**Kick-off: shelf-carrying robot for the health supply stores**

A regional health authority is re-equipping its central stores and buys by open tender. Pickers walk too far, so shelves must come to them. We will offer a low, self-driving warehouse robot that goes under a shelf, lifts it and carries it to a picking station. Volume: 400 a year.

**The shelf**
- 450 kg laden, centred over the robot, centre of mass up to 1.0 m above the floor when carried.
- Flat underside 325 mm above the floor, with a central recess 300 mm across and 40 mm deep. A code label is in the recess.
- Four corner legs, 850 mm clear between them both ways. The robot must turn on the spot under a standing shelf.
- Neighbouring shelves are close: the shelf may not turn while it rises, and must keep its heading while the robot turns corners.
- It must still clear the floor by 15 mm after three quarter turns the same way. A full lift takes 10 s at most.

**Driving**
- 1.4 m/s laden, starting at 0.7 m/s².
- If power fails at full speed, it stops within 0.7 m and the shelf stays up.
- Concrete floor with code labels and hollows up to 4 mm deep. Only wheels may come within 15 mm of it.
- The stores have mezzanines: 130 kg at most, empty.

**Energy**
- One hour's work between charges. The 48 V docks touch two flat contacts at the rear, 60 mm apart and 168 mm above the floor.

**Safety and upkeep**
- ISO 3691-4, in a fenced field. People beside it can stop it by hand. It stops when it touches something, driving either way or turning.
- Half a litre spilled on top must not reach the electrics.
- One person can push a dead, empty robot away.
- Tyres, battery and main fuses are changed without taking the main covers off.

The designer's answer:

## What the shelf and floor demand

I allow 115 kg for the robot, so 565 kg moves when laden.

- Start: 565 × 0.7 = 396 N, plus 2% rolling drag (111 N), is 507 N. On a 180 mm tyre that is 23 N m a wheel.
- Turning: the legs leave a circle of 601 mm radius (425 × √2).
- Lift: the load face lies 292 mm up when lowered, so the first 33 mm of stroke only reach the shelf.

## Turning under a shelf, and lifting it without turning it

| Choice | Taken | Alternative | Why it loses |
|---|---|---|---|
| Driven wheels | On the lift axis, castors at both ends | Axle 150 mm from one end | Far end swings at 946 − 150 = 796 mm or more and hits the legs |
| Tyre load | Rockers without springs | Springs that give the same 1,570 N | An empty robot weighs 1,130 N, so they would lift it off its castors |
| Lift | Hollow ball screw that turns as it rises | Separate lift and slewing ring | Needs a fourth motor and a second large bearing |
| Wheel gearing | Stepped planets, 3 × 5 | One stage of 15:1 | An 18-tooth sun needs a 270 mm ring at module 1, in a 180 mm wheel |

The screw turns one way while the wheels spin the body the other way, so the shelf rises without turning. The price is height. With a 20 mm lead, each quarter turn under a shelf of fixed heading can cost 5 mm. The stroke must be at least 33 + 15 + 15 = 63 mm; I take 70.

## Keeping the tyres on the floor

On each side the wheel drive and front castor share a rocker. Its pivot is 210 mm ahead of the axle and 155 mm behind the castor; the rear castors are 335 mm behind the axle. The tyres therefore get 335/545 × 155/365 = 26% of the shelf's weight. With their share of the robot that makes about 1,570 N. Allowing for weight transfer, the start needs a friction of about 0.35.

A wheel sinks 3/145 × 210 = 4.3 mm against the frame before the arm meets the far edge of its rubber stop.

The brakes hold 3 N m × 15 = 45 N m a wheel, which is 1,000 N or 1.77 m/s², and the controller lets the drives brake no harder. The shelf then tips on the pad with 450 × 1.77 × 0.67 = 534 N m, against 4,415 × 0.245 = 1,080 N m that hold it down. The rear castors keep about 740 N. Brakes of 4 N m would give 2.36 m/s² and take another 450 × 0.59 × 0.91 / 0.545 = 440 N off them; a load centred 1.2 m up, or 50 mm forward, would then unload them.

## Wheel drives

The motor gives 4 N m at 2,500 rpm. Through 54/18 × 90/18 = 15 that is 167 rpm, or 1.57 m/s, and about 54 N m after losses, against 23 needed. The peak is 150 N m for 3 s. Three planets share it: 150 / 0.045 / 3 = 1,110 N on each 16 mm wide pinion. They run on fixed 6 mm pins. Two thin-section bearings, of 100 and 85 mm bore, carry the hub round the gearing.

## The lift

- Torque: shelf and moving parts weigh about 4,600 N. 4,600 × 0.020 / 2π = 14.6 N m, about 16 with friction. The 400 W servo gives about 85 at the screw through 25:1 and 5:1.
- Speed: 3,000 rpm / 125 = 24 rpm, so 3.5 turns take 8.75 s.
- Tipping: 450 × 1.77 × 0.74 = 589 N m. On a 160 mm ball circle that is 4 × 589 / 0.16 = 15 kN, plus 5 kN of weight, against 350 kN static. No other turning bearing is needed.
- Pinion: the 12 mm gear slides 70 mm along it, so its face is 88 mm. At the slip clutch's 32 N m the tooth load is 1.7 kN. With the gear at the top, the upper bearing sees 1.7 × 112.5/21 = 9.1 kN of its 27.

A 15 mm bridge carries the nut across the two wheel towers. The nut stands up inside the turntable's boss, which saves height; the boss uses the shelf's recess, and fits: it takes 234 of the 300 mm across and 317 − 292 = 25 of the 40 mm depth.

## Pieces, materials and processes at 400 a year

| Pieces | Material | Process | What it asks of the shape |
|---|---|---|---|
| Chassis, gear cases, turntable | A356 | Cast, T6, milled | Draft; chassis floor 10 mm, with raised pads to machine |
| Shell, skirts | ABS | Thermoformed, routed | 4 mm wall, sides leaning 3.5° |
| Hatch covers, strips | ABS | Cut from sheet; tail cover bent hot | Constant 4 mm |
| Front panel, lenses | PC | Moulded | Even wall |
| Cap; boss ring, drain spout | PC; ABS | Turned | Round |
| Load pad, camera boot; end buffers | NBR | Moulded; die cut | Simple parting |
| Tyre | TPU | Moulded onto the rim | Rim serves as insert |
| Bridge, castor arms, pivot blocks | 6061-T6 | Milled | Open profiles |
| Pinion cartridge, planet carriers, rims, motor housings | 6061-T6 | Turned, milled | Round seats |
| Planets, sun shafts | 16MnCr5 | Turned, hobbed, case-hardened, ground | Room for the hob |
| Hubs; lift gear and pinion | 42CrMo4 | Turned; broached or hobbed | Hub open at both ends |
| End shields, pivot pins; seal sleeves | C45; 100Cr6 | Turned; pins and sleeves ground | – |
| Brake covers | 3003 | Spun | One thickness |
| Belly plate, electronics tray | 5052 | Laser cut | Flat |
| Brackets, guards, battery tray | DX51D; S235 where a hand pulls | Laser, press brake | One bend radius |
| Drain tube, heat blocks | 6063 | Sawn | Stock section |

Bought: ball screw and nut, motors, brakes, gearbox, bearings, castors, battery, switchgear, cameras, obstacle sensor and contact edges.

## Power, signals and spills

A 48 V, 30 Ah pack feeds a 60 A fuse on its own stud, an isolator and two contactors in series. Three drive boards, a power, a safety and a main board stand on a damped tray at the front. The main supply crosses the left wheel tower; the lift's leads and the battery data cross the right. Both cameras stand still on the lift axis, one reading the floor and one the shelf through the cap. Only the wheel drives' leads cross a moving joint, and they unplug at the drive.

The deck under the turntable is a drip pan. Its 7 mm kerb holds back π(269.5² − 182²) × 7 = 0.87 litre even with the drain blocked.

## Assembly and service

1. Build the rockers and lift gearmotor on the bench; fit them from below with the rear castors.
2. Fit brackets, switchgear, battery and electronics, then skirts and harnesses.
3. Lower the lift onto the towers; close the belly.
4. Lower the shell and screw it from the sides; fit hatch covers, turntable and cap.

A wheel leaves through its arch after six M5 screws, with that side jacked up. The battery comes down on its tray after four M4, with the robot raised 200 mm and the terminals and data plug undone through the tail hatch. Three hatches reach fuses, terminals and plugs.

## Check against the brief

| Target | Verdict |
|---|---|
| 450 kg, centre 1.0 m up | To be load tested; drives and screw have margin |
| Pass under 325 mm | Met: 317 mm |
| Turn between the legs | Met: 521 mm swing in 601 |
| Shelf keeps its heading | To be tested; it rests on the control of wheels and screw |
| 15 mm after three turns | Met: 70 − 33 − 15 = 22 mm, less about 1 for the pad and frame; before turns the other way, which raise the shelf, the controller stops the lift 15 mm short of its top |
| Lift in 10 s | 8.75 s at full speed, plus ramps and a slow last 2 mm; to be tested |
| 1.4 m/s | Met driving forwards: 1.57 m/s, which the controller holds to 1.4; backwards it allows only 1.0, so that the robot stops within 0.7 m |
| Start at 0.7 m/s² | Torque met; grip to be tested |
| Stop in 0.7 m, shelf up | With 3 N m brakes 1.4² / (2 × 1.77) = 0.55 m plus brake delay, driving forwards, if friction reaches about 0.55; backwards the tyres carry only about 1,330 N and slide at 0.55 × 1,330 / 565 = 1.3 m/s², so 1.4 m/s would take over 0.7 m, and the controller holds the speed to 1.0 m/s, which takes 1.0² / (2 × 1.3) = 0.38 m plus the delay; the lift motor's own brake holds the shelf; to be tested |
| 4 mm hollows | Met: 4.3 mm |
| 15 mm to the floor | Met: 21 mm under the gear cases, 17 with a tyre in a 4 mm hollow, which leaves 2 mm for the tyre's squash and wear |
| 130 kg | 115 kg estimated; to be weighed |
| Read floor and shelf codes | To be tested |
| One hour's work | 2 × 23 N m × 17.5 rad/s = 805 W if it pulled away all the time; with a quarter more for losses and electronics, 1,440 Wh last 1.4 h; to be tested |
| Dock contacts | Place met: 60 mm apart, 168 mm up; but they lie 28 mm ahead of the tail's contact edge, each with a flush screw head in its middle, so the buyer must say how far the docks reach and how wide they press |
| ISO 3691-4 | Missed while the gap under the raised turntable is open; the rest to be assessed |
| Stop by hand | Missed with a shelf on top, met when empty: buttons at tail left and front right; under a shelf, a hand must reach about 110 mm in past its legs to the right one, where the turning body can trap it. That button must move to the nose, which stands out between the legs; its place in the front panel, which fills the nose, has to be worked out, and the reach tested in mid-turn, when either button can stand behind a leg |
| Stop on touch | Missed beside the wheels: no contact edge from 110 mm ahead of the axle to 110 mm behind it. The nose's edge runs back along both flanks to there; if it ended at the corners, another 302 mm a side would be bare. An edge must also pass each wheel, on a bar that comes off for a tyre change; how the skirts hold the bar and how its edge unplugs has to be worked out. Missed laden too: the shelf's legs stand at least 425 − 330 = 95 mm outside the flanks and carry no edge, so a way to sense their touch must be found |
| Half a litre spilled | Pan holds 0.87 l; missed outside it: what lands on the deck there runs down over the hatches' 1 mm gaps and the openings round buttons, isolator, brake-release socket and dock contacts, which need seals; splashing to be tested |
| Push a dead robot | A plug-in 24 V pack lifts the wheel brakes; effort to be tested |
| Tyres, battery, main fuses | Met; only hatch covers come off, and for a tyre, once it is there, the bar of the contact edge beside the wheel |

Weak spots, of which I accept only those without a remedy:

- The lift has no hand drive, so a dead robot cannot set its shelf down. This stays open: the lift gearing needs one that can be reached under a shelf.
- The gap under the raised turntable is open, and the lift gearing's guarding against a finger is unproven. The turntable is 535 mm across, so that its edge comes down inside the pan, 34 mm above the pan's floor; a rim 15 mm wider all round would close on the deck, which lies only 6 mm below the turntable's top, where it could crush a finger and no bellows could fold. A finger laid across the pan's rim can still be caught. A bellows from the turntable's edge to the pan must close the gap and keep fingers from the gearing; how it folds, lets the table turn and leaves the drain free has to be worked out.
- The whole shell comes off only after the turntable.

I have yet to put the bellows, the contact edges beside the wheels, the moved stop button, the touch sensing for the shelf's legs, the seals and the lift's hand drive into the model that follows. All six hold up its release.

design.py (build123d, millimetres) builds the pieces and their assembly, and ends with product, the parts list, where each made piece names the folder of its shop programs. Its other words: bodies: what moves as one, the first standing still; joins: how the copies of a body hold; joints: a tree, each at 0 in the pose drawn; stops: copies that meet at the end of a range; couples: gears, screws, belts and cables; rolls: how it runs on the floor; order: each copy with the way it comes from, and how far; show: about six seconds of the product at work; along: threaded on before the wire is fixed; bends: pressed aside as the other moves; carries: the load of its use; yearly: how many are made in a year; spec: the ratings, loads, sizes and flows of such a product; drives: what moves each axis; tools: tool points with their payload; unit: two parts of one bought reducer or screw; harnesses: wires and cables with their ends, holds and runs, cut to length. Part 1 of 4:

FILE: design.py
"""Shelf-lifting warehouse drive unit: two driven wheels, four castors and a turntable on a hollow ball screw."""

import functools
import itertools
import math

from build123d import *


# Skin. The front is toward -y; the origin lies on the floor under the lift axis.
WIDTH, NOSE, TAIL = 608, 465, 437  # at deck height
DECK, SEAM, SEAM_GAP, CLEARANCE = 280, 103, 0.5, 25
BOW_R, NOSE_CORNER, TAIL_CORNER, EDGE_R = 800, 22, 60, 8
LEAN = 3.5  # the walls lean out toward the floor
SLOPE = math.tan(math.radians(LEAN))
WALL = 4
WINDOW_LOW, WINDOW_HIGH, WINDOW_FOOT, WINDOW_HEAD, WINDOW_R = 108, 269, 586, 560, 36
PANEL_T, PANEL_LAP, LENS_T, PANEL_FACE = 3, 4, 2.5, WALL + 0.25  # the panel lies a bond line behind the wall
LENS_OUTLINE = [(95, 268.5, 4), (139, 242.5, 40), (266, 242.5, 16), (276.5, 252.5, 1), (263.5, 268.5, 34)]  # x, z, corner radius
LENS_LAND = 3  # the panel is open behind a lens but for this rim
BUMPER_LOW, BUMPER_HIGH, BUMPER_T, BUMPER_END = 40, 49, 3, -110  # it runs round the nose and back to the wheel arches
BUMPER_LEAD_X, BUMPER_MIDDLE, BUMPER_PORT = -125, (BUMPER_LOW + BUMPER_HIGH) / 2, (14, 7)
TAIL_EDGE, TAIL_EDGE_END = (20, 12), 110  # height and depth of a contact edge round tail and rear flanks
TAIL_LEAD, TAIL_PORT = (-268, 245), (20, 13)  # where its lead comes up; its hole in the skirt
SOUND_SLOT, SOUND_Z = (66, 1.6), 70
BUZZER_Y, BUZZER_DEEP = -444, 34  # behind the slot
DISH_R, DISH_FLOOR, KERB_R, KERB_TOP, LIFT_HOLE = 271.5, 244, 175, 251, 336  # the deck is sunk under the turntable as a drip pan, with a kerb round the lift
DRAIN_AT, DRAIN_BORE, DRAIN_SEAT, DRAIN_LOW, DRAIN_TUBE = (198, 146), 9, 20.25, 42, (20, 1.5, 190)  # the tube's diameter, wall and length
POST_ANGLES, POST_INSET, POST_FOOT, POST_TOP = (-18, -4, 4, 18), 11, 44, 213  # posts of the chassis back the front panel
PANEL_PAD = (7, 60, POST_INSET - PANEL_FACE - PANEL_T)  # rubber 4 thick, as squeezed
SKIRT_EDGE, SKIRT_FLANGE, SKIRT_TAB, WASHER_T = 4.5, 16, 28, 1.6
SKIRT_SCREWS = [(side * x, y) for x, y in ((70, -445), (288, -290), (288, -135), (288, 135), (288, 290), (186, 401)) for side in (1, -1)]
ARCH_R = 96  # a wheel comes off through its arch
HATCH_TOP, HATCH_R, HATCH_GAP = 262, 10, 1  # three service hatches, open to the shell's lower edge
FLANK_HATCH_Y, FLANK_HATCH_W, TAIL_HATCH = -230, 170, 18  # the tail's spans so many degrees of the bow each way
HATCH_STRIP, HATCH_HOLES, INSERT = (110, 32), [(-45, 8), (45, 8)], (4, 5, 4)  # a strip behind each side of a hatch holds two inserts
SHELL_FEET, SHELL_SCREW_Z, SHELL_HOLE = [(side * 266, y) for side in (1, -1) for y in (-355, 150, 205)], 186, 7

# Turntable
TABLE_D, STEP_D, WELL_D, BOSS_D, RING_D, CAP_D = 535, 432, 301, 234, 217, 214  # the table comes down inside the drip pan's rim
TABLE_TOP, WELL_FLOOR, BOSS_SHOULDER, BOSS_TOP, CAP_TOP = 286, 253, 296, 302, 317
PAD_T, RIBS, RIB_W, RIB_H, RIB_TURN = 3, 8, 13, 3, -1.3
TABLE_T, HUB_WALL, LIP_D, LIP_LOW, HUB_BORE = 8, 10, 490, 270, 84
RING_BORE, RING_PCD, CAP_T, CAP_SPIGOT, CAP_SEAL, PRY_NOTCH = 188.4, 201, 4, 8, (183, 3), (10, 1.5)
CAP_WINDOW, CAP_APERTURE = (203, 1.5), 70  # the pane is the cap's flat top

# Ball screw and its gearing
BALL_PCD, LEAD, RACE_D = 160, 20, 10.6  # ISO 3408, with 10 mm balls
STROKE = 70
SCREW_D, SCREW_BORE, SCREW_FOOT, SCREW_TOP = 156, 124, 157, 291
SCREW_HEAD, TOP_PILOT, TOP_PCD, FOOT_PCD = 24, 100, 125, 138
TOP_DOWEL_AT, FOOT_DOWEL_AT = 22.5, 90  # turntable and gear are each centred by a pilot and clocked by one dowel
NUT_D, NUT_BORE, NUT_LOW, NUT_TOP, NUT_PILOT, NUT_RECESS = 200, 156.2, 228, 287, 212, 206
NUT_FLANGE_D, NUT_FLANGE_T, NUT_PCD = 254, 10, 234
PILOT_PLAY, DOWEL_SEAT = 0.16, 5.98  # the seat grips a 6 m6 dowel
BUFFER_BORE, BUFFER_D, BUFFER_T, GREASE_Z = 162, 178, 3, 277
LIFT_MODULE, GEAR_TEETH, PINION_TEETH, GEAR_T, GEAR_BORE = 2, 100, 20, 12, 112
PINION_Y = LIFT_MODULE * (GEAR_TEETH + PINION_TEETH) / 2
PINION_LOW, PINION_FACE, PINION_END, PINION_KEY = 139, 88, 50, 72
CARTRIDGE_D, CARTRIDGE_PILOT, CARTRIDGE_PCD, CARTRIDGE_LOW, CARTRIDGE_TOP = 100, 62, 80, 97, 137
PINION_BEARINGS = (101, 122)
GEARBOX, GEARBOX_T, WORM_OFFSET, LIFT_RATIO = 84, 63, 30, 25
SERVO, SERVO_L, SERVO_PILOT, SERVO_PCD, SERVO_AT = 60, 160, 50, 70, 56  # 60 mm servo flange
BRIDGE_L, BRIDGE_W, BRIDGE_D, BRIDGE_T, PINION_ROOM, SENSOR_ROOM = 400, 180, 270, 15, (48, 13), (48, 10)
BRIDGE_SCREWS = [(side * 184, y) for side in (1, -1) for y in (-72, -24, 24, 72)]
BRIDGE_DOWELS = [(184, 48), (-184, -48)]

# Chassis
FLOOR_LOW, FLOOR_TOP, PAD = 130, 140, 2
SEAT, UNDER = FLOOR_TOP + PAD, FLOOR_LOW - PAD  # machined faces on and under the floor
KEEL, RIM_LOW, RIB_T, CHASSIS_INSET, DRAFT = 28, 106, 10, 10, 1.2
RIM_T, SKIRT_LUG, SKIRT_LUG_REACH = 7, 13, 5.5  # a lug on the rim takes each screw of the skirts; it is slim enough for the floor to feed it
TOWER_IN, TOWER_W, ROOF_LOW, ROOF_TOP = 165, 192, 200, 215
TOWER_ARCH_R, TOWER_RIB_X, TOWER_RIB_T, TOWER_RIB_R = 94, 220, 16, 78  # the outer wall is open for the wheel; a rib arches over the gear case and carries the bending
BRIDGE_TOP = ROOF_TOP + BRIDGE_T
MOTOR_BAY, BATTERY_BAY = (60, 134), (284, 202)  # inner end and width; width and length
CABLE_SLOTS = [(0, -113, 140, 36), (-175, 150, 70, 28), (0, -6, 30, 24), (*TAIL_LEAD, 22, 21), *((side * BUMPER_LEAD_X, -412, 22, 21) for side in (1, -1))]  # x, y, length, width
KEEL_RIBS = [((80, -102), (180, -102)), ((80, -102), (80, -138)), ((0, -138), (80, -138)), ((0, 190), (245, 190)), ((155, 190), (155, 390))]
GUSSETS, GUSSET_TOP = [(294, -330), (210, -280), (229, 280)], 207  # x and far end of the webs that brace each tower to the floor
BELLY_SCREWS = [(side * x, y) for side in (1, -1) for x, y in ((60, -138), (176, -102), (155, 190))]
BELLY_W, BELLY_T, BELLY_WINDOW, BELLY_GLASS, BELLY_NOTCH = 380, 3, 64, (80, 2), (122, 64)  # inner end and width of the notch under a motor

# Wheel drive: z runs outward along the axle from the middle of the tyre; y is forward for the gearing and up for the motor
TRACK, WHEEL_D, TYRE_W, RIM_D = 520, 180, 50, 165
AXLE_Z = WHEEL_D / 2
SUN_TEETH, PLANET_TEETH, STEP_TEETH, ANNULUS_TEETH, MODULE = 18, 54, 18, 90, 1
PLANET_R = MODULE * (SUN_TEETH + PLANET_TEETH) / 2
PLANET_AT, LOBE_AT = (90, 210, 330), (30, 150, 270)
FIRST_MESH, SECOND_MESH = (-49, -40), (-9, 7)
HUB_D, HUB_IN, HUB_OUT, RIM_OUT, RIM_PCD = 136, -31.5, 22, 29, 123
INNER_BEARING, OUTER_BEARING, HUB_SEAL = (100, 125, 13), (85, 110, 13), (105, 125, 7)  # bore, outside, width
INNER_AT, OUTER_AT = -23, 9
CASE_OUT, CASE_IN, CASE_FLOOR, CASE_BORE, CASE_STOCK, CASE_FACED = -39, -63, -51, 44, 2, 146
CARRIER_FLANGE, CARRIER_PCD, RETAINER_PCD, RETAINER_T, HOUSING_PCD = -32.5, 120, 72, 3, 84
RETAINER_SCREW_AT = range(0, 360, 60)
CARRIER_SCREW_AT = [lobe + turn for lobe in LOBE_AT for turn in (-14, 14)]
CARRIER_DOWEL_AT, CARRIER_FLOOR, DOWEL_SLIP = LOBE_AT[:2], OUTER_AT, 6.02
TIMING_R, TIMING_D, THRUST_WASHER = 20, 3, (6.1, 15, 1)
MOUNT_Y, MOUNT_Z, MOUNT_T, MOUNT_H, MOUNT_GAPS = 111, -25, 16, 68, (46, 44)  # the face for the castor arm; its screws' gaps, upward and along the axle
MOUNT_HOLES = [(u * MOUNT_GAPS[0] / 2, v * MOUNT_GAPS[1] / 2) for u in (1, -1) for v in (1, -1)]
MOUNT_DOWELS = [(0, v * MOUNT_GAPS[1] / 2) for v in (1, -1)]
MOTOR_D, MOTOR_WALL, MOTOR_END, SHIELD_END, COVER_END, SHIELD_PCD = 120, -73, -118, -128, -172, 110
STATOR_D, STATOR_BORE, ROTOR_BORE, STACK, WINDING = 100, 62, 30, (-107, -82), 7
FIN_GROOVES, FIN_GAP, FIN_DEPTH, FIN_EDGE = range(-102, -70, 6), 3, 4, 0.4
LEAD_BLOCK, LEAD_OUT = 24, (24.6, 9)  # width of the motor's socket block; width and depth of the notch for it
COVER_D, COVER_T, COVER_PILOT, ENCODER_PILOT, PILOT_H = 92, 2, 118, 18, 1.5
SHAFT_END, HOLDER_SPIGOT, MAGNET, MAGNET_AT = -154, (6, 7), (6, 3), COVER_END + 1
BRAKE_D, BRAKE_L, BRAKE_PCD, BRAKE_HUB, BRAKE_LEAD = 87, 36.3, 72, 24, (0, -33)
ENCODER_D, ENCODER_T, ENCODER_PCD = 44, 12, 32
B6002, NJ205, B6804, SHAFT_SEAL, NEEDLE = (15, 32, 9), (25, 52, 15), (20, 32, 7), (20, 30, 5), (6, 10, 13)
TIGHT, HOUSED, PINNED = 0.012, 0.04, 0.03  # interference of a ground k5 shaft, of a turning outer ring in a ground P6 bore, and of a pin in a reamed hole
SLIP = 0.03  # play of a standing ring, which retaining compound fills unless the ring is to float
WAVE_SPRING, NEEDLE_ROOM = (25, 31.5, 1.5), 0.3  # bore, outside and working height; end float of a needle cage
PLANET_ROOM = (CASE_FLOOR + THRUST_WASHER[2], CARRIER_FLOOR - THRUST_WASHER[2])
NEEDLES_AT = (PLANET_ROOM[0] + NEEDLE_ROOM, PLANET_ROOM[1] - NEEDLE_ROOM - NEEDLE[2])
KEYED_D, KEY_W, KEY_DEPTH = 14, 5, 3  # DIN 6885

# Rockers and castors. On each side the wheel drive and the front castor share a rocker, so the tyres
# follow the floor and carry a quarter of the laden weight; the shelf stands between the pivots and the rear castors.
# With 450 kg centred 1 m up, the rear castors stay down to 2.8 m/s2; the brakes give 1.8.
ROCKER_X, PIVOT_Y, PIVOT_D, FRONT_CASTOR_Y = TRACK / 2 + MOUNT_Z, -210, 16, -365
REAR_CASTOR_X, REAR_CASTOR_Y = 232, 335
CASTOR_H, CASTOR_D, CASTOR_TRAIL = 95, 75, 22
ARM_W, ARM_WEB, ARM_FLANGE, ARM_HUB, ARM_TOP, ARM_SWING, BUSH_L = 64, 28, 10, 30, 115, (-2, 1.5), 16  # the swing lets a wheel sink 7 and rise 5.5
BLOCK_T, BLOCK_W, BLOCK_LOW, BLOCK_SCREW_GAP = 20, 52, 72, 34
BLOCK_X = ARM_W / 2 + 1.1 + BLOCK_T / 2  # from the middle of the arm
BUMP_Y, BUMP_D, BUMP_H, DROOP_Y, DROOP_L, DROOP_HOLE, DROOP_GAP = -345, 25, 10, -280, 50, 12.5, 2

# Electrics
BATTERY, BATTERY_Y, BATTERY_LOW = (270, 190, 175), 298, KEEL
BATTERY_TOP = BATTERY_LOW + BATTERY[2]
SHEET, PLATE = 2, 4  # what a hand strikes or pulls on is bent from plate
STRAP_PAD = (250, 25, 3.5)  # foam 5 thick, as squeezed
BATTERY_SCREW_X, BATTERY_SCREW_GAP = 155, 140
TRAY_EAR, TRAY_LIPS, TRAY_LIP_H = 36, (44, 110), 24  # of the battery's tray: width of an ear, half lengths and height of the lips
BATTERY_STUDS = {"plus": (70, 70), "minus": (100, 35), "charge plus": (30, 50), "charge minus": (-30, 50)}  # all behind the tail's hatch
BATTERY_PORT, POST_H, STUD_L, LUG_T = (-BATTERY[0] / 2, 45, 145), 4, 20, 1.5
TERMINAL_WASHER, TERMINAL_NUT = {6: (6.4, 14, 1.5), 5: (5.3, 11, 1.2)}, {6: (10, 5.2), 5: (8, 4.7)}  # by thread: DIN 6796, pressed flat; ISO 4032
CHARGE_BLOCK, CHARGE_Y, CONTACT_X, CONTACT_W, CONTACT_T, CHARGE_SCREW_X = (130, 30, 42), 417, 30, 30, 3, 56
CHARGE_WINDOW, CHARGE_CORNER, CHARGE_Z, CONTACT_FACE = (110, 40), 8, 168, CHARGE_Y + CHARGE_BLOCK[1] / 2 + CONTACT_T
CONTACT_HOLE = (CONTACT_FACE - BATTERY_Y - BATTERY_STUDS["charge plus"][1], CHARGE_Z - BATTERY_TOP - POST_H)  # y and z from the stud
BUTTON_TURN, BUTTON_INSET, BUTTON_Z, BUTTON_HOLE, BUTTON_WINDOW = 15, 16, 205, 22.3, 46  # IEC 60947-5-1 panel hole; the head stands 23 proud of the tail
BUTTON_SKIN = BOW_R + (DECK - BUTTON_Z) * SLOPE
FLANK_BUTTON_AT = (-278, -210)  # the second stop is at the opposite corner, clear of a dock
STOP_TRAVEL = 5
ISOLATOR_AT, ISOLATOR_WINDOW, ISOLATOR_DEEP, ISOLATOR_STUD = (268, 262), 50, 40, 12
RELEASE_AT, RELEASE_WINDOW, RELEASE_DEEP = (-285, -275), 40, 26
FUSE_STUD, FUSE_H = 36, 14  # from the plus stud of the battery
CONTACTORS, CONTACTOR_STUD, CONTACTOR_SCREW, CONTACTOR_H = [(252, -175), (252, -245)], 11, 26, 50
LINK_GAP = CONTACTORS[0][1] - CONTACTORS[1][1] - 2 * CONTACTOR_STUD
RESISTOR, RESISTOR_AT, RESISTOR_HOLES = (47.5, 98, 26), (125, -325), [(x, y) for x in (-18.5, 18.5) for y in (-29, 29)]
LOGIC_FUSE, LOGIC_FUSE_AT = (32, 14, 20), -26  # its body, and how far that lies from the stud
ANTENNA_AT = (-80, -418)
TRAY, TRAY_Y, DAMPER_H = (404, 250), -265, 15
DAMPERS = [(x, y) for x in (-165, 165) for y in (-147, -383)]
TRAY_Z, STANDOFF_D, STANDOFF_L, BOARD_T, BOARD_CORNER, BOARD_HOLE_INSET = SEAT + DAMPER_H, 4.2, 10, 1.6, 3, 5
BOARD_Z = TRAY_Z + STANDOFF_L
DRIVE_BOARD, DRIVE_MOUNT, CONTROL_BOARD, LIGHT_BOARD = (130, 80), (110, 80), (120, 100), (150, 36)  # a drive board reaches past its mount at both ends
DRIVE_BOARDS = [(135, -195), (-135, -195), (0, -195)]  # left wheel, right wheel, lift
HEAT_BLOCK, HEAT_BLOCK_Y = (76, 20, 6), 12  # under a drive board's transistors
POWER_AT, SAFETY_AT, MAIN_AT = (135, -325), (0, -325), (-135, -325)
RADIO_AT = (-38, -26)  # on the main board
BLADE_FUSES, FUSE_PEG = {"left": (17.6, 26), "right": (-34.4, 26), "lift": (-8.4, 26), "chopper": (-35.5, 11), "converter": (52, -28)}, 2.4  # on the power board
BOARD_STUDS, BOARD_STUD = {"bus": (50, -7), "return": (50, 31)}, (10, 3, 10)  # on the power board; width and height of the base, length of the thread
STUD_PIN_GAP, STUD_PIN_HOLE = 4.435, 1.85  # nine solder pins, as Wuerth 74651195
LIGHT_AT, LIGHT_TURN, LIGHT_Z, LIGHT_HOLE_GAP = (185, -418), 13.8, 248, 44
SCANNER, SCANNER_Y, SCANNER_Z, SCANNER_HOLE_GAP = (90, 28, 30), -428, 205, 40
CAMERA, CAMERA_LAMP, CAMERA_HOLE_GAP, POD_CAMERA_Z, FLOOR_CAMERA_Z = 30, (56, 20), 20, 263, 96
CAMERA_LEAD, HANGER_FOOT, CAMERA_THREAD = (7, 6), 34, 8
LIMIT_R, LIMIT_TURN, LIMIT_Z, LIMIT_D, LIMIT_L, LIMIT_REACH = 116, 132, (159, 213), 12, 36, 12  # the gear leaves a sensor 2 mm before each end; the drive creeps the rest
BRACKET_FOOT, SWITCH_FOOT, BRACKET_GAP = 16, 19, 22  # from the upright's face to the screws; between the screws
GUARD_Y, GUARD_TOP, GUARD_FEET, GUARD_FOOT_W = -105, 205, 96, 20
GUARD_TIES, GUARD_TIE_Z, TIE_BRIDGE = (-20, -35), 166, 8
MUDGUARD_X, MUDGUARD_TOP, MUDGUARD_FEET, MUDGUARD_TIE = 161, 212, 84, (82, 188)
GUARD_SCREWS = [(side * x, y) for x, y in ((GUARD_FEET, GUARD_Y - BRACKET_FOOT), *((MUDGUARD_X - BRACKET_FOOT, y) for y in (MUDGUARD_FEET, -MUDGUARD_FEET))) for side in (1, -1)]
LACING_Y, LACING_W, LACING_TOP, LACING_FEET = -252, 12, 209, 192
CLIP_T, CLIP_W, CLIP_REACH = 1.2, 10, 14
ROOF_CLIPS = {"rear": 88, "middle": 0, "front": -88}
CLIPS = {**{f"{route} {name}": (d, x, y, ROOF_TOP, turn) for route, d, x, turn in (("power", 12, 216, 0), ("lift", 10, -216, 180), ("left", 5, 282, 180), ("right", 8, -282, 0))
            for name, y in ROOF_CLIPS.items()},
         "left wheel": (8, 46, -74, UNDER, 0), "right wheel": (8, -46, -74, UNDER, 180), "pod camera": (5, 16, -58, UNDER, 0), "floor camera": (5, -16, -78, UNDER, 180)}  # bundle, x, y, z, turn

PITCH = {3: 0.5, 4: 0.7, 5: 0.8, 6: 1, 8: 1.25, 12: 1.75}  # ISO 261 coarse
CLEAR = {3: 3.4, 4: 4.5, 5: 5.5, 6: 6.6, 8: 9, 12: 12.5}  # ISO 273 medium, but closer for M12
UPRIGHT = (Align.CENTER, Align.CENTER, Align.MIN)
HANGING = (Align.CENTER, Align.CENTER, Align.MAX)


def polar(r, angle):
    return r * math.cos(math.radians(angle)), r * math.sin(math.radians(angle))


def circle_of(pcd, count, start=0):
    return [polar(pcd / 2, start + k * 360 / count) for k in range(count)]


def spot(place, x=0, y=0, z=0):
    """A point of a placed piece, in the product's frame."""
    return tuple(round(v, 3) for v in (place * Pos(x, y, z)).position)


def way(place, x=0, y=0, z=0):
    """A direction of a placed piece, in the product's frame."""
    return tuple(round(v, 5) for v in (place * Pos(x, y, z)).position - place.position)


def on_flank(side, y, z):
    """A place on the skin of a flank; its z points outward and its x down the wall."""
    return Pos(0, y) * Rot(0, 0, 180 * (side < 0)) * Pos(WIDTH / 2 + (DECK - z) * SLOPE, 0, z) * Rot(0, 90 - LEAN, 0)


def on_tail(turn, z):
    """The like on the tail, so many degrees round its bow."""
    return Pos(0, TAIL - BOW_R) * Rot(0, 0, 90 + turn) * Pos(BOW_R + (DECK - z) * SLOPE, 0, z) * Rot(0, 90 - LEAN, 0)


ABOVE, BELOW, LEFT, RIGHT, FRONT, REAR = (0, 0, 1), (0, 0, -1), (1, 0, 0), (-1, 0, 0), (0, -1, 0), (0, 1, 0)
HANDS = ("left", "right")

# Where the sub-assemblies stand. A bracket's upright faces its own -y, and its foot points to +y.
FLIP, FROM_FRONT, FROM_BEHIND = Rot(0, 180, 0), Rot(90, 0, 0), Rot(-90, 0, 0)  # turn +z downward, to -y and to +y
MOTORS = [Rot(0, 0, turn) * Plane((TRACK / 2, 0, AXLE_Z), x_dir=(0, 1, 0), z_dir=(1, 0, 0)).location for turn in (0, 180)]
DRIVES = [motor * Rot(0, 0, turn) for motor, turn in zip(MOTORS, (90, -90))]
ARMS = [Plane((side * ROCKER_X, PIVOT_Y, AXLE_Z), x_dir=(0, 1, 0), z_dir=(1, 0, 0)).location for side in (1, -1)]
BLOCKS = [arm * Pos(0, 0, side * BLOCK_X) for arm in ARMS for side in (1, -1)]
POSTS = [Pos(0, BOW_R - NOSE) * Rot(0, 0, turn) * Pos(0, POST_INSET - BOW_R - (DECK - FLOOR_TOP) * SLOPE, FLOOR_TOP) for turn in POST_ANGLES]
SHELL_SCREWS = [on_flank(x, y, SHELL_SCREW_Z) for x, y in SHELL_FEET]
FLANK_HATCHES = [on_flank(side, FLANK_HATCH_Y, BUTTON_Z) for side in (1, -1)]
HATCH_SIDES = [Rot(0, 0, turn) * Pos(0, -FLANK_HATCH_W / 2) for turn in (0, 180)]
HATCH_EDGES = [*(hatch * side for hatch in FLANK_HATCHES for side in HATCH_SIDES), on_tail(-TAIL_HATCH, BUTTON_Z), on_tail(TAIL_HATCH, BUTTON_Z) * Rot(0, 0, 180)]  # the cover lies toward +y
HATCH_STRIPS = [edge * Pos(0, 0, -2 * WALL - (k > 3) * HATCH_STRIP[1] ** 2 / (8 * BOW_R)) for k, edge in enumerate(HATCH_EDGES)]  # on the tail a strip is a chord of the bow
CASTORS = [Pos(side * x, y, CASTOR_H) for x, y in ((ROCKER_X, FRONT_CASTOR_Y), (REAR_CASTOR_X, REAR_CASTOR_Y)) for side in (1, -1)]
CASTOR_AXLE = (0, CASTOR_TRAIL, CASTOR_D / 2 - CASTOR_H)
TOP_DOWEL, FOOT_DOWEL = polar(TOP_PCD / 2, TOP_DOWEL_AT), polar(FOOT_PCD / 2, FOOT_DOWEL_AT)
PINION, GEARMOTOR = Pos(0, PINION_Y) * Rot(0, 0, 180 / PINION_TEETH), Pos(0, PINION_Y, CARTRIDGE_LOW)
SWITCH_BRACKETS = [Pos(0, TAIL - BOW_R) * Rot(0, 0, -BUTTON_TURN) * Pos(0, BUTTON_SKIN - BUTTON_INSET, SEAT) * Rot(0, 0, 180), Pos(*FLANK_BUTTON_AT, SEAT) * Rot(0, 0, -90),
                   Pos(*ISOLATOR_AT, SEAT) * Rot(0, 0, 90), Pos(0, BUZZER_Y, UNDER) * FLIP, Pos(*RELEASE_AT, SEAT) * Rot(0, 0, -90)]  # stop buttons, isolator, buzzer, brake release
LIGHT_BRACKETS = [Pos(side * LIGHT_AT[0], LIGHT_AT[1], SEAT) * Rot(0, 0, side * LIGHT_TURN) for side in (1, -1)]
SCANNER_BRACKET = Pos(0, SCANNER_Y, SEAT)
LIMIT_BRACKET = Rot(0, 0, LIMIT_TURN - 90) * Pos(0, LIMIT_R, SEAT)
MAST, HANGER = Pos(0, CAMERA / 2, SEAT), Pos(0, CAMERA / 2, UNDER) * FLIP
SWITCHES = [place * Pos(0, 0, BUTTON_Z - SEAT) * FROM_FRONT for place in SWITCH_BRACKETS]
LIGHTS = [place * Pos(0, SHEET - STANDOFF_L, LIGHT_Z - SEAT) * FROM_FRONT for place in LIGHT_BRACKETS]
LIMITS = [LIMIT_BRACKET * Pos(0, 0, z - SEAT) * FROM_BEHIND for z in LIMIT_Z]
CAMERAS = [Pos(0, 0, POD_CAMERA_Z), Pos(0, 0, FLOOR_CAMERA_Z) * FLIP]
STUDS = {name: Pos(x, BATTERY_Y + y, BATTERY_TOP + POST_H) for name, (x, y) in BATTERY_STUDS.items()}
STUDS |= {"fuse": STUDS["plus"] * Pos(FUSE_STUD, 0, FUSE_H),
          **{f"K{k} {end}": Pos(x, y + side * CONTACTOR_STUD, SEAT + CONTACTOR_H) for k, (x, y) in enumerate(CONTACTORS, 1) for end, side in (("in", 1), ("out", -1))},
          **{f"isolator {end}": SWITCHES[2] * Pos(side * ISOLATOR_STUD, 0, -ISOLATOR_DEEP) * FLIP for end, side in (("in", 1), ("out", -1))}}
TAP_H = LUG_T + TERMINAL_WASHER[6][2] + TERMINAL_NUT[6][1]
STUD_LOADS = {"plus": (SHEET, LEFT), "minus": (LUG_T, LEFT), "charge plus": (CONTACT_T, REAR), "charge minus": (CONTACT_T, REAR), "fuse": (LUG_T, LEFT),
              "K1 in": (TAP_H + LUG_T, REAR), "K1 out": (SHEET, FRONT), "K2 in": (SHEET, REAR), "K2 out": (LUG_T, FRONT),
              "isolator in": (LUG_T, BELOW), "isolator out": (LUG_T, FRONT)}  # height of what lies under the top washer, and the way that the lug or bar leaves
TERMINALS = [Plane(spot(STUDS[name], z=stack), x_dir=out, z_dir=way(STUDS[name], z=1)).location for name, (stack, out) in STUD_LOADS.items()]
BUS_STUDS = {name: Pos(*POWER_AT, BOARD_Z + BOARD_T) * Pos(place) for name, place in BOARD_STUDS.items()}
BUS_TERMINALS = [place * Pos(0, 0, BOARD_STUD[1] + LUG_T) for place in BUS_STUDS.values()]
LOGIC_TAP, MAIN_LUG = (STUDS["K1 in"] * Pos(0, 0, z) for z in (TAP_H, LUG_T))  # the main lug has a washer and nut of its own, under the fuse's tag
CLIP_PLACES = {name: Pos(x, y, z) * Rot(0, 180 * (z == UNDER), turn) for name, (_, x, y, z, turn) in CLIPS.items()}
SWITCH_SCREWS = [spot(place, side * BRACKET_GAP / 2, SWITCH_FOOT)[:2] for place in (*SWITCH_BRACKETS[:3], SWITCH_BRACKETS[4], SCANNER_BRACKET, MAST) for side in (1, -1)]
BRACKET_SCREWS = GUARD_SCREWS + [spot(place, side * BRACKET_GAP / 2, BRACKET_FOOT)[:2] for place in (*LIGHT_BRACKETS, LIMIT_BRACKET) for side in (1, -1)]
HANGER_SCREWS = [spot(place, side * BRACKET_GAP / 2, foot)[:2] for place, foot in ((HANGER, HANGER_FOOT), (SWITCH_BRACKETS[3], SWITCH_FOOT)) for side in (1, -1)]
CLIP_SCREWS = [spot(place, CLIP_REACH) for place in CLIP_PLACES.values()]
RESISTOR_SCREWS = [(RESISTOR_AT[0] + x, RESISTOR_AT[1] + y) for x, y in RESISTOR_HOLES]
BLOCK_SCREWS = [spot(block, side * BLOCK_SCREW_GAP / 2)[:2] for block in BLOCKS for side in (1, -1)]
BLOCK_DOWELS = [spot(block)[:2] for block in BLOCKS]
CARTRIDGE_SCREWS = [(x, PINION_Y + y) for x, y in circle_of(CARTRIDGE_PCD, 4)]
TRAY_SCREWS = [(side * BATTERY_SCREW_X, BATTERY_Y + way * BATTERY_SCREW_GAP / 2) for side in (1, -1) for way in (1, -1)]
STRAP_SCREWS = [(side * BATTERY_SCREW_X, BATTERY_Y) for side in (1, -1)]
CHARGE_SCREWS = [(side * CHARGE_SCREW_X, CHARGE_Y) for side in (1, -1)]
GEAR_SCREWS = [(x + side * CONTACTOR_SCREW, y) for x, y in CONTACTORS for side in (1, -1)]  # of the switchgear
BUMPS, DROOPS = ([(side * ROCKER_X, y) for side in (1, -1)] for y in (BUMP_Y, DROOP_Y))
REAR_STEMS = [spot(place)[:2] for place in CASTORS[2:]]
FLOOR_M4 = [*BRACKET_SCREWS, *SWITCH_SCREWS, *GEAR_SCREWS, *DAMPERS, *CHARGE_SCREWS]
UNDER_M4 = HANGER_SCREWS + RESISTOR_SCREWS + [p[:2] for p in CLIP_SCREWS if p[2] == UNDER]
ROOF_M4 = [p[:2] for p in CLIP_SCREWS if p[2] == ROOF_TOP]
TOP_BOSSES = [(BRACKET_SCREWS + DAMPERS, 12), (SWITCH_SCREWS + GEAR_SCREWS + CHARGE_SCREWS, 16), (STRAP_SCREWS + SHELL_FEET + BLOCK_SCREWS, 18)]  # places, diameter
UNDER_BOSSES = [(UNDER_M4 + DROOPS, 18, UNDER), (BUMPS, BUMP_D + 4, UNDER), (BLOCK_SCREWS + BLOCK_DOWELS, 28, UNDER), ([(0, PINION_Y)], CARTRIDGE_D + 4, UNDER),
                (REAR_STEMS, 34, CASTOR_H), (BELLY_SCREWS + TRAY_SCREWS, 18, KEEL)]  # places, diameter, height of the face
UNDER_THREADS = [(REAR_STEMS, CASTOR_H, 12, 24), (SKIRT_SCREWS, SEAM, 6, 15), (BELLY_SCREWS + TRAY_SCREWS, KEEL, 4, 12)]  # places, height of the face, thread, depth


def section(points, base=0):
    """Half section for a revolve about z, from corners (radius, height) or (radius, height, chamfer); base is the height of the piece's origin."""
    corners = []
    for before, corner, after in zip(points[-1:] + points[:-1], points, points[1:] + points[:1]):
        here = Vector(corner[:2])
        corners += [here + (Vector(p[:2]) - here).normalized() * corner[2] for p in (before, after)] if len(corner) > 2 else [here]
    with BuildSketch(Plane.XZ) as half:
        Polygon(*[(p.X, p.Y - base) for p in corners], align=None)
    return half.sketch


def ring(bore, outside, high, low=0, edge=None):
    """Half section of a plain ring, with chamfered edges if a size is given."""
    return section([(d / 2, z, edge) if edge and d else (d / 2, z) for d, z in ((bore, low), (outside, low), (outside, high), (bore, high))])


def rounded(corners):
    """An outline through corners (x, y, radius)."""
    with BuildSketch() as outline:
        Polygon(*[c[:2] for c in corners], align=None)
        for x, y, radius in corners:
            fillet(outline.vertices().sort_by_distance((x, y, 0))[0], radius)
    return outline.sketch


def strip(points, thickness, radius=None):
    """Section of bent sheet whose mid-line runs through the points; the inner radius is one thickness unless given."""
    with BuildSketch() as bent:
        with BuildLine():
            FilletPolyline(*points, radius=(radius or thickness) + thickness / 2)
        trace(line_width=thickness)
    return bent.sketch


def teeth(module, count, backlash, addendum=1, dedendum=1.25):
    """Outline of a 20 degree involute gear, with a tooth on +x."""
    pitch_r, pressure = module * count / 2, math.radians(20)
    base, tip, root = pitch_r * math.cos(pressure), pitch_r + addendum * module, pitch_r - dedendum * module

    def half_angle(r):
        roll = math.acos(min(base / r, 1))
        return math.degrees((math.pi * module / 2 - backlash) / (2 * pitch_r) + math.tan(pressure) - pressure - math.tan(roll) + roll)

    foot = max(base, root)
    edges = []
    for k in range(count):
        middle = k * 360 / count
        for side in (-1, 1):
            edges.append(Edge.make_three_point_arc(*[polar(r, middle + side * half_angle(r)) for r in (foot, (foot + tip) / 2, tip)]))
            if foot > root:
                edges.append(Edge.make_line(*[polar(r, middle + side * half_angle(foot)) for r in (root, foot)]))
        edges.append(Edge.make_three_point_arc(*[polar(tip, middle + side * half_angle(tip)) for side in (-1, 0, 1)]))
        edges.append(Edge.make_three_point_arc(*[polar(root, middle + a) for a in (half_angle(foot), 180 / count, 360 / count - half_angle(foot))]))
    outline = Face(Wire(edges))
    return outline if outline.normal_at().Z > 0 else -outline


@functools.cache
def boss(d, high, taper=0):
    """A round boss, or the room of a plain hole."""
    with BuildPart() as post:
        with BuildSketch():
            Circle(d / 2)
        extrude(amount=high, taper=taper)
    return post.part


@functools.cache
def tapped(d, depth):
    """A blind tapped hole that points to -z; the drill goes three pitches further."""
    with BuildPart() as hole:
        Cylinder(d / 2, depth, align=HANGING)
        Cylinder((d - PITCH[d]) / 2, depth + 3 * PITCH[d], align=HANGING)
    return hole.part


@functools.cache
def reamed(d, depth):
    """A blind dowel hole that points to -z; the drill goes a little further."""
    with BuildPart() as hole:
        Cylinder(d / 2, depth, align=HANGING)
        Cylinder((round(d) - 0.25) / 2, depth + 0.6, align=HANGING)
    return hole.part


@functools.cache
def countersunk(d, depth):
    """A clearance hole for an ISO 10642 screw that points to -z."""
    with BuildPart() as hole:
        Cylinder(CLEAR[d] / 2, depth, align=HANGING)
        Cone(d / 4, 1.12 * d, 0.87 * d, align=HANGING)
    return hole.part


def keyseat(length, middle):
    """Outline of a form A key on the +y side of a keyed shaft, at the floor of its seat."""
    with BuildSketch(Plane((0, KEYED_D / 2 - KEY_DEPTH, middle), x_dir=(0, 0, 1), z_dir=(0, 1, 0))) as seat:
        SlotOverall(length, KEY_W)
    return seat.sketch


def keyed_bore():
    with BuildSketch() as bore:
        Circle(KEYED_D / 2)
        Rectangle(KEY_W, KEYED_D / 2 + 2.3, align=(Align.CENTER, Align.MIN))
    return bore.sketch


# ---------------------------------------------------------------- covers


def plan(z, inset=0):
    """The skin's outline at a height, or one that lies inset inside it."""
    grow = (DECK - z) * SLOPE - inset
    with BuildSketch(Plane.XY.offset(z)) as outline:
        Rectangle(WIDTH + 2 * grow, 2 * BOW_R)
        with Locations((0, BOW_R - NOSE)):
            Circle(BOW_R + grow, mode=Mode.INTERSECT)
        with Locations((0, TAIL - BOW_R)):
            Circle(BOW_R + grow, mode=Mode.INTERSECT)
        fillet(outline.vertices().sort_by(Axis.Y)[:2], NOSE_CORNER + grow)
        fillet(outline.vertices().sort_by(Axis.Y)[-2:], TAIL_CORNER + grow)
    return outline.sketch


@functools.cache
def skin(low, high, inset=0, edge=0):
    """The solid body between two heights, with its top edge rounded."""
    with BuildPart() as body:
        extrude(plan(low, inset), amount=high - low, taper=LEAN)
        if edge:
            fillet(body.edges().group_by(Axis.Z)[-1], edge)
    return body.part


def shell_body(inset, low=SEAM + SEAM_GAP):
    """The shell's outside, or with inset the room within it: the skin, sunk under the turntable."""
    floor, kerb = DISH_FLOOR - inset, KERB_R - inset * math.tan(math.radians(22.5))
    with BuildPart() as body:
        add(skin(low, DECK - inset, inset, EDGE_R - inset))
        revolve(section([(0, KERB_TOP - inset), (kerb, KERB_TOP - inset), (kerb + KERB_TOP - DISH_FLOOR, floor), (DISH_R - 2 + inset, floor), (DISH_R + inset, DECK), (0, DECK)]), mode=Mode.SUBTRACT)
        for z, radius in ((DECK - inset, 10 - inset), (floor, 7 + inset)):
            fillet([e for e in body.edges().filter_by(GeomType.CIRCLE) if e.is_closed and abs(e.center().Z - z) < 0.01], radius)
    return body.part


def window(lap=0):
    foot, head = WINDOW_FOOT / 2 + lap, WINDOW_HEAD / 2 + lap
    low, high = WINDOW_LOW - lap, WINDOW_HIGH + min(lap, 3)
    return Plane.XZ * rounded([(-foot, low, 3.5), (foot, low, 3.5), (head, high, WINDOW_R + lap), (-head, high, WINDOW_R + lap)])


def hatch(foot, head):
    """Outline of a hatch, from its half widths at the seam and at its top; it runs out below the shell."""
    low, wide = SEAM - 2 * HATCH_R, foot + (foot - head) * 2 * HATCH_R / (HATCH_TOP - SEAM)
    return rounded([(x, z, HATCH_R) for x, z in ((-wide, low), (wide, low), (head, HATCH_TOP), (-head, HATCH_TOP))])


def tail_hatch():
    return Plane.XZ * hatch(*(spot(on_tail(-TAIL_HATCH, z))[0] + HATCH_GAP for z in (SEAM, HATCH_TOP)))


def flank_hatch():
    return Plane.YZ * Pos(FLANK_HATCH_Y, 0) * hatch(FLANK_HATCH_W / 2 + HATCH_GAP, FLANK_HATCH_W / 2 + HATCH_GAP)


def make_shell():
    with BuildPart() as shell:
        add(shell_body(0))
        add(shell_body(WALL), mode=Mode.SUBTRACT)
        Hole(LIFT_HOLE / 2)
        with Locations(DRAIN_AT):
            Hole(DRAIN_BORE / 2)
        with Locations(*SHELL_SCREWS):
            Hole(SHELL_HOLE / 2, 2 * WALL)
        extrude(Pos(0, -WIDTH / 2) * window(), amount=BOW_R, dir=(0, -1, 0), mode=Mode.SUBTRACT)
        extrude(Pos(0, WIDTH / 2) * tail_hatch(), amount=BOW_R, dir=REAR, mode=Mode.SUBTRACT)
        for side in (LEFT, RIGHT):
            extrude(Pos(Vector(side) * DISH_R) * flank_hatch(), amount=WIDTH, dir=side, mode=Mode.SUBTRACT)
        with Locations((0, 0, AXLE_Z)):
            Cylinder(ARCH_R, 2 * WIDTH, rotation=(0, 90, 0), mode=Mode.SUBTRACT)
        with BuildSketch(Plane.YZ):
            with Locations((ISOLATOR_AT[1], BUTTON_Z)):
                Circle(ISOLATOR_WINDOW / 2)
        extrude(amount=WIDTH, mode=Mode.SUBTRACT)
    return shell.part


COVER_UP, COVER_DOWN = HATCH_TOP - HATCH_GAP - BUTTON_Z, BUTTON_Z - SEAM - HATCH_GAP  # of a hatch's cover, along the wall from the height of the buttons


def flank_cover(windows=()):
    """Lies flush in its hatch; x runs down the wall. A window is (y, diameter)."""
    half = FLANK_HATCH_W / 2
    with BuildPart() as cover:
        extrude(rounded([(-COVER_UP, -half, HATCH_R - HATCH_GAP), (COVER_DOWN, -half, 1), (COVER_DOWN, half, 1), (-COVER_UP, half, HATCH_R - HATCH_GAP)]), amount=WALL)
        with Locations(*HATCH_SIDES):
            with Locations(*HATCH_HOLES):
                Hole(CLEAR[4] / 2)
        for y, d in windows:
            with Locations((0, y)):
                Hole(d / 2)
    return cover.part


def make_left_cover():
    """Behind it are the contactors and the five blade fuses"""
    return flank_cover()


def make_right_cover():
    """Comes off over the head of the stop button; behind it are the main board's plugs"""
    return flank_cover([(FLANK_HATCH_Y - y, d) for (_, y), d in ((FLANK_BUTTON_AT, BUTTON_WINDOW), (RELEASE_AT, RELEASE_WINDOW))])


def make_tail_cover():
    """Comes off over the head of the stop button; behind it are the main fuse and all of the battery's terminals"""
    edge = HATCH_EDGES[4]
    with BuildPart() as cover:
        with BuildSketch(Plane(edge * FROM_FRONT)):
            Polygon((-COVER_UP, -WALL), (COVER_DOWN, -WALL), (COVER_DOWN, 0), (-COVER_UP, 0), align=None)
        revolve(axis=Axis((0, TAIL - BOW_R, 0), ABOVE), revolution_arc=2 * TAIL_HATCH)
        fillet(cover.edges().filter_by(GeomType.LINE).sort_by(Axis.Z)[-2:], HATCH_R - HATCH_GAP)
        with Locations(*HATCH_EDGES[4:]):
            with Locations(*HATCH_HOLES):
                Hole(CLEAR[4] / 2)
        with Locations(on_tail(-BUTTON_TURN, BUTTON_Z)):
            Hole(BUTTON_WINDOW / 2)
        with BuildSketch(Plane(on_tail(0, CHARGE_Z))):
            RectangleRounded(*CHARGE_WINDOW[::-1], CHARGE_CORNER)
        extrude(amount=2 * WALL, both=True, mode=Mode.SUBTRACT)
    return cover.part


def make_hatch_strip():
    """Half of it is bonded behind the shell's wall, and the cover lies on the other half"""
    with BuildPart() as backing:
        with BuildSketch():
            RectangleRounded(*HATCH_STRIP, 4)
        extrude(amount=WALL)
        with Locations(*HATCH_HOLES):
            Hole(INSERT[1] / 2)
    return backing.part


def toward_wall(x, y):
    """The way from a screw of the skirts to the nearest wall."""
    return (Vector(x, 0) if abs(x) > TRACK / 2 else Vector(0, y)).normalized()


def skirt_opening():
    """The opening in the skirt's top leaves a flange, with a tab at each screw."""
    with BuildSketch() as opening:
        add(Pos(0, 0, -SEAM) * plan(SEAM, SKIRT_FLANGE))
        for x, y in SKIRT_SCREWS:
            outward = toward_wall(x, y)
            with Locations(Vector(x, y) + outward * SKIRT_TAB / 2):
                RectangleRounded(*((2 * SKIRT_TAB - 6, SKIRT_TAB) if outward.X else (SKIRT_TAB, 2 * SKIRT_TAB - 6)), 8, mode=Mode.SUBTRACT)
        edge = (Pos(0, 0, -SEAM) * plan(SEAM, SKIRT_FLANGE)).wire()
        fillet([v for v in opening.vertices() if edge.distance_to(v) < 0.01 and min(math.dist((v.X, v.Y), p) for p in SKIRT_SCREWS) < SKIRT_TAB], 5)
    return opening.sketch


def skirt_slots():
    with BuildSketch(Plane.XZ) as slots:
        with Locations((0, SOUND_Z)):
            SlotOverall(*SOUND_SLOT)
        with Locations((BUMPER_LEAD_X, BUMPER_MIDDLE)):
            SlotOverall(*BUMPER_PORT)
    return slots.sketch


def tail_port():
    with BuildSketch(Plane.YZ) as port:
        with Locations((TAIL_LEAD[1], BUMPER_MIDDLE)):
            SlotOverall(*TAIL_PORT)
    return port.sketch


@functools.cache
def skirt_tray():
    """Both skirts are cut from one formed tray; they end at the wheel arches"""
    with BuildPart() as tray:
        add(skin(CLEARANCE, SEAM, 0, SKIRT_EDGE))
        add(skin(CLEARANCE, SEAM - WALL, WALL, 2), mode=Mode.SUBTRACT)
        extrude(skirt_opening(), amount=DECK, mode=Mode.SUBTRACT)
        with Locations(*SKIRT_SCREWS):
            Hole(CLEAR[6] / 2)
    return tray.part


def make_skirt():
    with BuildPart() as skirt:
        add(skirt_tray())
        split(bisect_by=Plane.XZ.offset(ARCH_R))
        extrude(skirt_slots(), amount=BOW_R, dir=FRONT, mode=Mode.SUBTRACT)
    return skirt.part


def make_rear_skirt():
    with BuildPart() as skirt:
        add(skirt_tray())
        split(bisect_by=Plane.XZ.offset(-ARCH_R), keep=Keep.BOTTOM)
        extrude(tail_port(), amount=WIDTH, dir=RIGHT, mode=Mode.SUBTRACT)
    return skirt.part


def bow_reach(x, z, end=NOSE):
    """How far the skin of a bowed end lies from the axle."""
    return end - BOW_R + math.sqrt((BOW_R + (DECK - z) * SLOPE) ** 2 - x * x)


def bow(outer, inner):
    """Half section of the nose's bowed wall between two insets, about the axis of the bow."""
    return section([(BOW_R + (DECK - z) * SLOPE - inset, z) for inset, z in ((inner, 0), (outer, 0), (outer, 2 * DECK), (inner, 2 * DECK))])


@functools.cache
def nose_wall(outer, inner):
    with BuildPart() as wall:
        revolve(Pos(0, BOW_R - NOSE) * Rot(0, 0, -120) * bow(outer, inner), Axis((0, BOW_R - NOSE, 0), (0, 0, 1)), 60)
    return wall.part


def make_front_panel():
    """Black to the eye and clear to the obstacle sensor's infrared."""
    with BuildPart() as panel:
        add(nose_wall(PANEL_FACE, PANEL_FACE + PANEL_T))
        extrude(window(PANEL_LAP), amount=BOW_R, dir=(0, -1, 0), mode=Mode.INTERSECT)
        with BuildSketch(Plane.XZ):
            add(rounded([(x, y, max(r, LENS_LAND + 1)) for x, y, r in LENS_OUTLINE]))
            offset(amount=-LENS_LAND)
            mirror(about=Plane.YZ)
        extrude(amount=BOW_R, dir=(0, -1, 0), mode=Mode.SUBTRACT)
    return panel.part

def make_left_lens():
    with BuildPart() as lens:
        add(nose_wall(PANEL_FACE - LENS_T, PANEL_FACE))
        extrude(Plane.XZ * rounded(LENS_OUTLINE), amount=BOW_R, dir=(0, -1, 0), mode=Mode.INTERSECT)
    return lens.part


def make_right_lens():
    with BuildPart() as lens:
        add(make_left_lens())
        mirror(about=Plane.YZ, mode=Mode.REPLACE)
    return lens.part


def make_bumper_strip():
    with BuildPart() as bumper:
        add(skin(BUMPER_LOW, BUMPER_HIGH, -BUMPER_T))
        fillet(bumper.edges().group_by(Axis.Z)[0] + bumper.edges().group_by(Axis.Z)[-1], BUMPER_T - 0.8)
        add(skin(CLEARANCE, SEAM), mode=Mode.SUBTRACT)
        split(bisect_by=Plane.XZ.offset(-BUMPER_END))
    return bumper.part


def make_tail_edge():
    """Trips the safety board when the robot reverses or spins into something"""
    high, deep = TAIL_EDGE
    with BuildPart() as edge:
        add(skin(BUMPER_MIDDLE - high / 2, BUMPER_MIDDLE + high / 2, -deep))
        fillet(edge.edges().group_by(Axis.Z)[0] + edge.edges().group_by(Axis.Z)[-1], 8)
        add(skin(CLEARANCE, SEAM), mode=Mode.SUBTRACT)
        split(bisect_by=Plane.XZ.offset(-TAIL_EDGE_END), keep=Keep.BOTTOM)
    return edge.part


def make_shell_bracket():
    """Stands on the chassis, and the shell's side wall is screwed to its clinch nut; the origin is under the screw in its foot"""
    height, width, foot = 60, 36, Pos(*SHELL_FEET[0], SEAT)
    wall = [(WIDTH / 2 + (DECK - SEAT - z) * SLOPE - WALL - SHEET / 2 - foot.position.X, z) for z in (SHEET / 2, height)]
    with BuildPart() as bracket:
        extrude(Plane.XZ * strip([(-12, SHEET / 2), *wall], SHEET), amount=width / 2, both=True)
        Hole(CLEAR[6] / 2)
        with Locations(foot.inverse() * SHELL_SCREWS[0]):
            Hole(8.7 / 2, 2 * WALL)
    return bracket.part


def make_drain_spout():
    """Bonded under the drip pan, it dips into the drain tube as the shell comes down"""
    with BuildPart() as spout:
        revolve(section([(DRAIN_BORE / 2, 0), (11, 0), (11, -3), (6, -3), (6, -18, 0.8), (DRAIN_BORE / 2, -18)]))
    return spout.part


def make_drain_tube():
    """Leads spills through the chassis to the floor"""
    d, wall, length = DRAIN_TUBE
    with BuildPart() as tube:
        revolve(ring(d - 2 * wall, d, length))
    return tube.part


# ---------------------------------------------------------------- turntable


def turntable_casting(stock=0):
    """Disc, well and hub in one; the origin is the face that sits on the screw."""
    well, boss, lip, edge = WELL_D / 2, BOSS_D / 2, LIP_D / 2, TABLE_D / 2 + stock
    under, lowest = TABLE_TOP - TABLE_T, WELL_FLOOR - HUB_WALL
    pilot = (TOP_PILOT - PILOT_PLAY) / 2 + stock
    with BuildPart() as table:
        revolve(section([(0, BOSS_TOP + stock), (RING_D / 2 - stock * 1.4, BOSS_TOP + stock), (boss, BOSS_SHOULDER), (boss + 1.5, WELL_FLOOR), (well - 1, WELL_FLOOR), (well + stock / 30, TABLE_TOP + stock),
                         (edge - stock / 10, TABLE_TOP + stock), (edge, under),
                         (lip + 0.5, under), (lip, LIP_LOW), (lip - 7, LIP_LOW), (lip - 7.5, under), (well + HUB_WALL, under), (well + HUB_WALL - 1, lowest), (boss + 1.5 - HUB_WALL, lowest), (boss - HUB_WALL, SCREW_TOP - 3),
                         *([(pilot + 0.5, SCREW_TOP - 3)] if stock else [(boss - HUB_WALL - 4, SCREW_TOP - 3), (boss - HUB_WALL - 4, SCREW_TOP), (pilot, SCREW_TOP)]),
                         (pilot, SCREW_TOP - 4 - stock), (0, SCREW_TOP - 4 - stock)], SCREW_TOP))
        fillet([e for e in table.edges().filter_by(GeomType.CIRCLE) if e.radius < edge - 1 and round(e.center().Z + SCREW_TOP, 2) in (WELL_FLOOR, under, lowest)], 3)
        rib = section([(well + 5, lowest + 9), (lip - 4, LIP_LOW + 1), (lip - 4, under + 2), (well + 5, under + 2)], SCREW_TOP)
        with BuildPart(mode=Mode.PRIVATE) as web:
            extrude(rib, amount=4, both=True)
            draft(web.faces().filter_by(Axis.Y), Plane.XY.offset(under - SCREW_TOP), -2)
        with PolarLocations(0, RIBS):
            add(web.part)
    return table.part


def make_turntable():
    with BuildPart() as table:
        add(turntable_casting())
        Hole(HUB_BORE / 2)
        with Locations(*circle_of(TOP_PCD, 8)):
            Hole(CLEAR[8] / 2)
        with Locations(TOP_DOWEL):
            Hole(DOWEL_SEAT / 2)
        with Locations(*circle_of(RING_PCD, 4, 45)):
            Hole(4 / 2)
    return table.part


def make_load_pad():
    with BuildPart() as pad:
        revolve(ring(STEP_D, TABLE_D, PAD_T))
        with BuildSketch():
            with PolarLocations((STEP_D + TABLE_D) / 4 - 1, RIBS):
                RectangleRounded((TABLE_D - STEP_D) / 2 + 1, RIB_W, 1)
        extrude(amount=PAD_T + RIB_H)
    return pad.part


def make_boss_ring():
    high, rebate = CAP_TOP - 1 - BOSS_TOP, CAP_TOP - CAP_T - BOSS_TOP
    with BuildPart() as boss:
        revolve(section([(RING_BORE / 2, 0), (RING_D / 2, 0), (RING_D / 2, high), (CAP_D / 2 + 0.2, high), (CAP_D / 2 + 0.2, rebate), (RING_BORE / 2, rebate, 1)]))
        with Locations(*[(x, y, rebate) for x, y in circle_of(RING_PCD, 4, 45)]):
            CounterBoreHole(CLEAR[4] / 2, 4, 5)
        with BuildSketch(Plane.XY.offset(rebate - PRY_NOTCH[1])):
            with Locations((0, RING_D / 2)):
                SlotCenterToCenter(6, PRY_NOTCH[0], rotation=90)  # a blade lifts the cap here
        extrude(amount=high, mode=Mode.SUBTRACT)
    return boss.part


def make_cap():
    """The frame of the shelf camera's window. With the table down the camera's lamp stands in its aperture, close under the pane, so that no glare reaches the lens.
    A greased O-ring on its spigot holds it in the boss ring. The origin is its seat."""
    spigot, groove, recess, bed = RING_BORE / 2 - 0.2, CAP_SEAL[0] / 2, CAP_WINDOW[0] / 2 + 0.2, CAP_T - CAP_WINDOW[1]
    with BuildPart() as cap:
        revolve(section([(CAP_APERTURE / 2, bed), (recess, bed), (recess, CAP_T), (CAP_D / 2 - 5, CAP_T), (CAP_D / 2, CAP_T - 1), (CAP_D / 2, 0), (spigot, 0), (spigot, -2), (groove, -2), (groove, -6),
                         (spigot, -6), (spigot, -CAP_SPIGOT, 0.6), (groove - 4, -CAP_SPIGOT), (groove - 4, 0), (CAP_APERTURE / 2, 0)]))
    return cap.part


def make_cap_seal():
    with BuildPart() as seal:
        Torus(sum(CAP_SEAL) / 2, CAP_SEAL[1] / 2)
    return seal.part


# ---------------------------------------------------------------- chassis

CHASSIS_HALF = WIDTH / 2 + (DECK - FLOOR_TOP) * SLOPE - CHASSIS_INSET
TOWER_OUT = CHASSIS_HALF - 9  # inner face of the wall beside a wheel


def wheel_room():
    """The hollow of a wheel tower, open toward the lift."""
    with BuildPart() as room:
        with BuildSketch(Plane.XY.offset(FLOOR_TOP)):
            with Locations((TOWER_OUT, 0)):
                RectangleRounded(TOWER_OUT - TOWER_IN + 30, TOWER_W, 8, align=(Align.MAX, Align.CENTER))
        extrude(amount=ROOF_LOW - FLOOR_TOP, taper=DRAFT)
        fillet(room.edges().group_by(Axis.Z)[-1], 5)
    return room.part


def tower_rib(side):
    with BuildPart() as rib:
        with BuildSketch(Plane((side * TOWER_RIB_X, 0, ROOF_LOW + PAD), x_dir=LEFT, z_dir=BELOW)):
            Rectangle(TOWER_RIB_T, TOWER_W + RIB_T)
        extrude(amount=ROOF_LOW + PAD - FLOOR_TOP, taper=DRAFT)
        with Locations((side * TOWER_RIB_X, 0, AXLE_Z)):
            Cylinder(TOWER_RIB_R, 2 * TOWER_RIB_T, rotation=(0, 90, 0), mode=Mode.SUBTRACT)
    return rib.part


def tower_block(stock=0):
    with BuildPart() as tower:
        with BuildSketch(Plane.XY.offset(FLOOR_TOP)):
            with Locations((TOWER_IN, 0)):
                RectangleRounded(CHASSIS_HALF - TOWER_IN, TOWER_W + 2 * RIB_T, 6, align=(Align.MIN, Align.CENTER))
        extrude(amount=ROOF_TOP + stock - FLOOR_TOP, taper=DRAFT)
    return tower.part


def floor_openings():
    grow = (FLOOR_TOP - FLOOR_LOW + 2 * PAD) * math.tan(math.radians(DRAFT))
    with BuildSketch(Plane.XY.offset(FLOOR_LOW - 2 * PAD)) as openings:
        with Locations((TOWER_OUT + grow, 0)):
            Rectangle(TOWER_OUT - TOWER_IN + 3, TOWER_W + 2 * grow, align=(Align.MAX, Align.CENTER))
        with Locations((MOTOR_BAY[0], 0)):
            Rectangle(TOWER_IN, MOTOR_BAY[1], align=(Align.MIN, Align.CENTER))
        fillet(openings.vertices(), 8 + grow)
        mirror(about=Plane.YZ)
        with Locations((0, BATTERY_Y)):
            RectangleRounded(*BATTERY_BAY, 5)
        for x, y, length, width in CABLE_SLOTS:
            with Locations((x, y)):
                RectangleRounded(length, width, 10)
    return openings.sketch


def gusset(x, end):
    root = math.copysign((TOWER_W + RIB_T) / 2, end)
    with BuildPart() as web:
        with BuildSketch(Plane.XY.offset(FLOOR_TOP)):
            with Locations((x, (root + end) / 2)):
                Rectangle(RIB_T, abs(end - root))
        extrude(amount=GUSSET_TOP - FLOOR_TOP, taper=DRAFT)
        with BuildSketch(Plane.YZ.offset(x)):
            Polygon((root, FLOOR_TOP), (end, FLOOR_TOP), (end, FLOOR_TOP + 3), (root, GUSSET_TOP), align=None)
        extrude(amount=RIB_T, both=True, mode=Mode.INTERSECT)
    return web.part


def panel_post():
    """The origin is the foot of its face, which leans with the front panel."""
    high = POST_TOP - FLOOR_TOP
    with BuildPart() as post:
        with BuildSketch():
            Rectangle(RIB_T, 3 * POST_FOOT)
        extrude(amount=high, taper=DRAFT)
        with BuildSketch(Plane.YZ):
            Polygon((0, 0), (POST_FOOT, 0), (high * SLOPE + RIB_T, high), (high * SLOPE, high), align=None)
        extrude(amount=RIB_T, both=True, mode=Mode.INTERSECT)
    return post.part


def skirt_lug(x, y, stock):
    with BuildPart() as lug:
        with BuildSketch(Plane((x, y, FLOOR_LOW), x_dir=toward_wall(x, y), z_dir=BELOW)):
            SlotCenterPoint((SKIRT_LUG_REACH / 2, 0), (0, 0), SKIRT_LUG)
        extrude(amount=FLOOR_LOW - SEAM + stock, taper=DRAFT)
    return lug.part
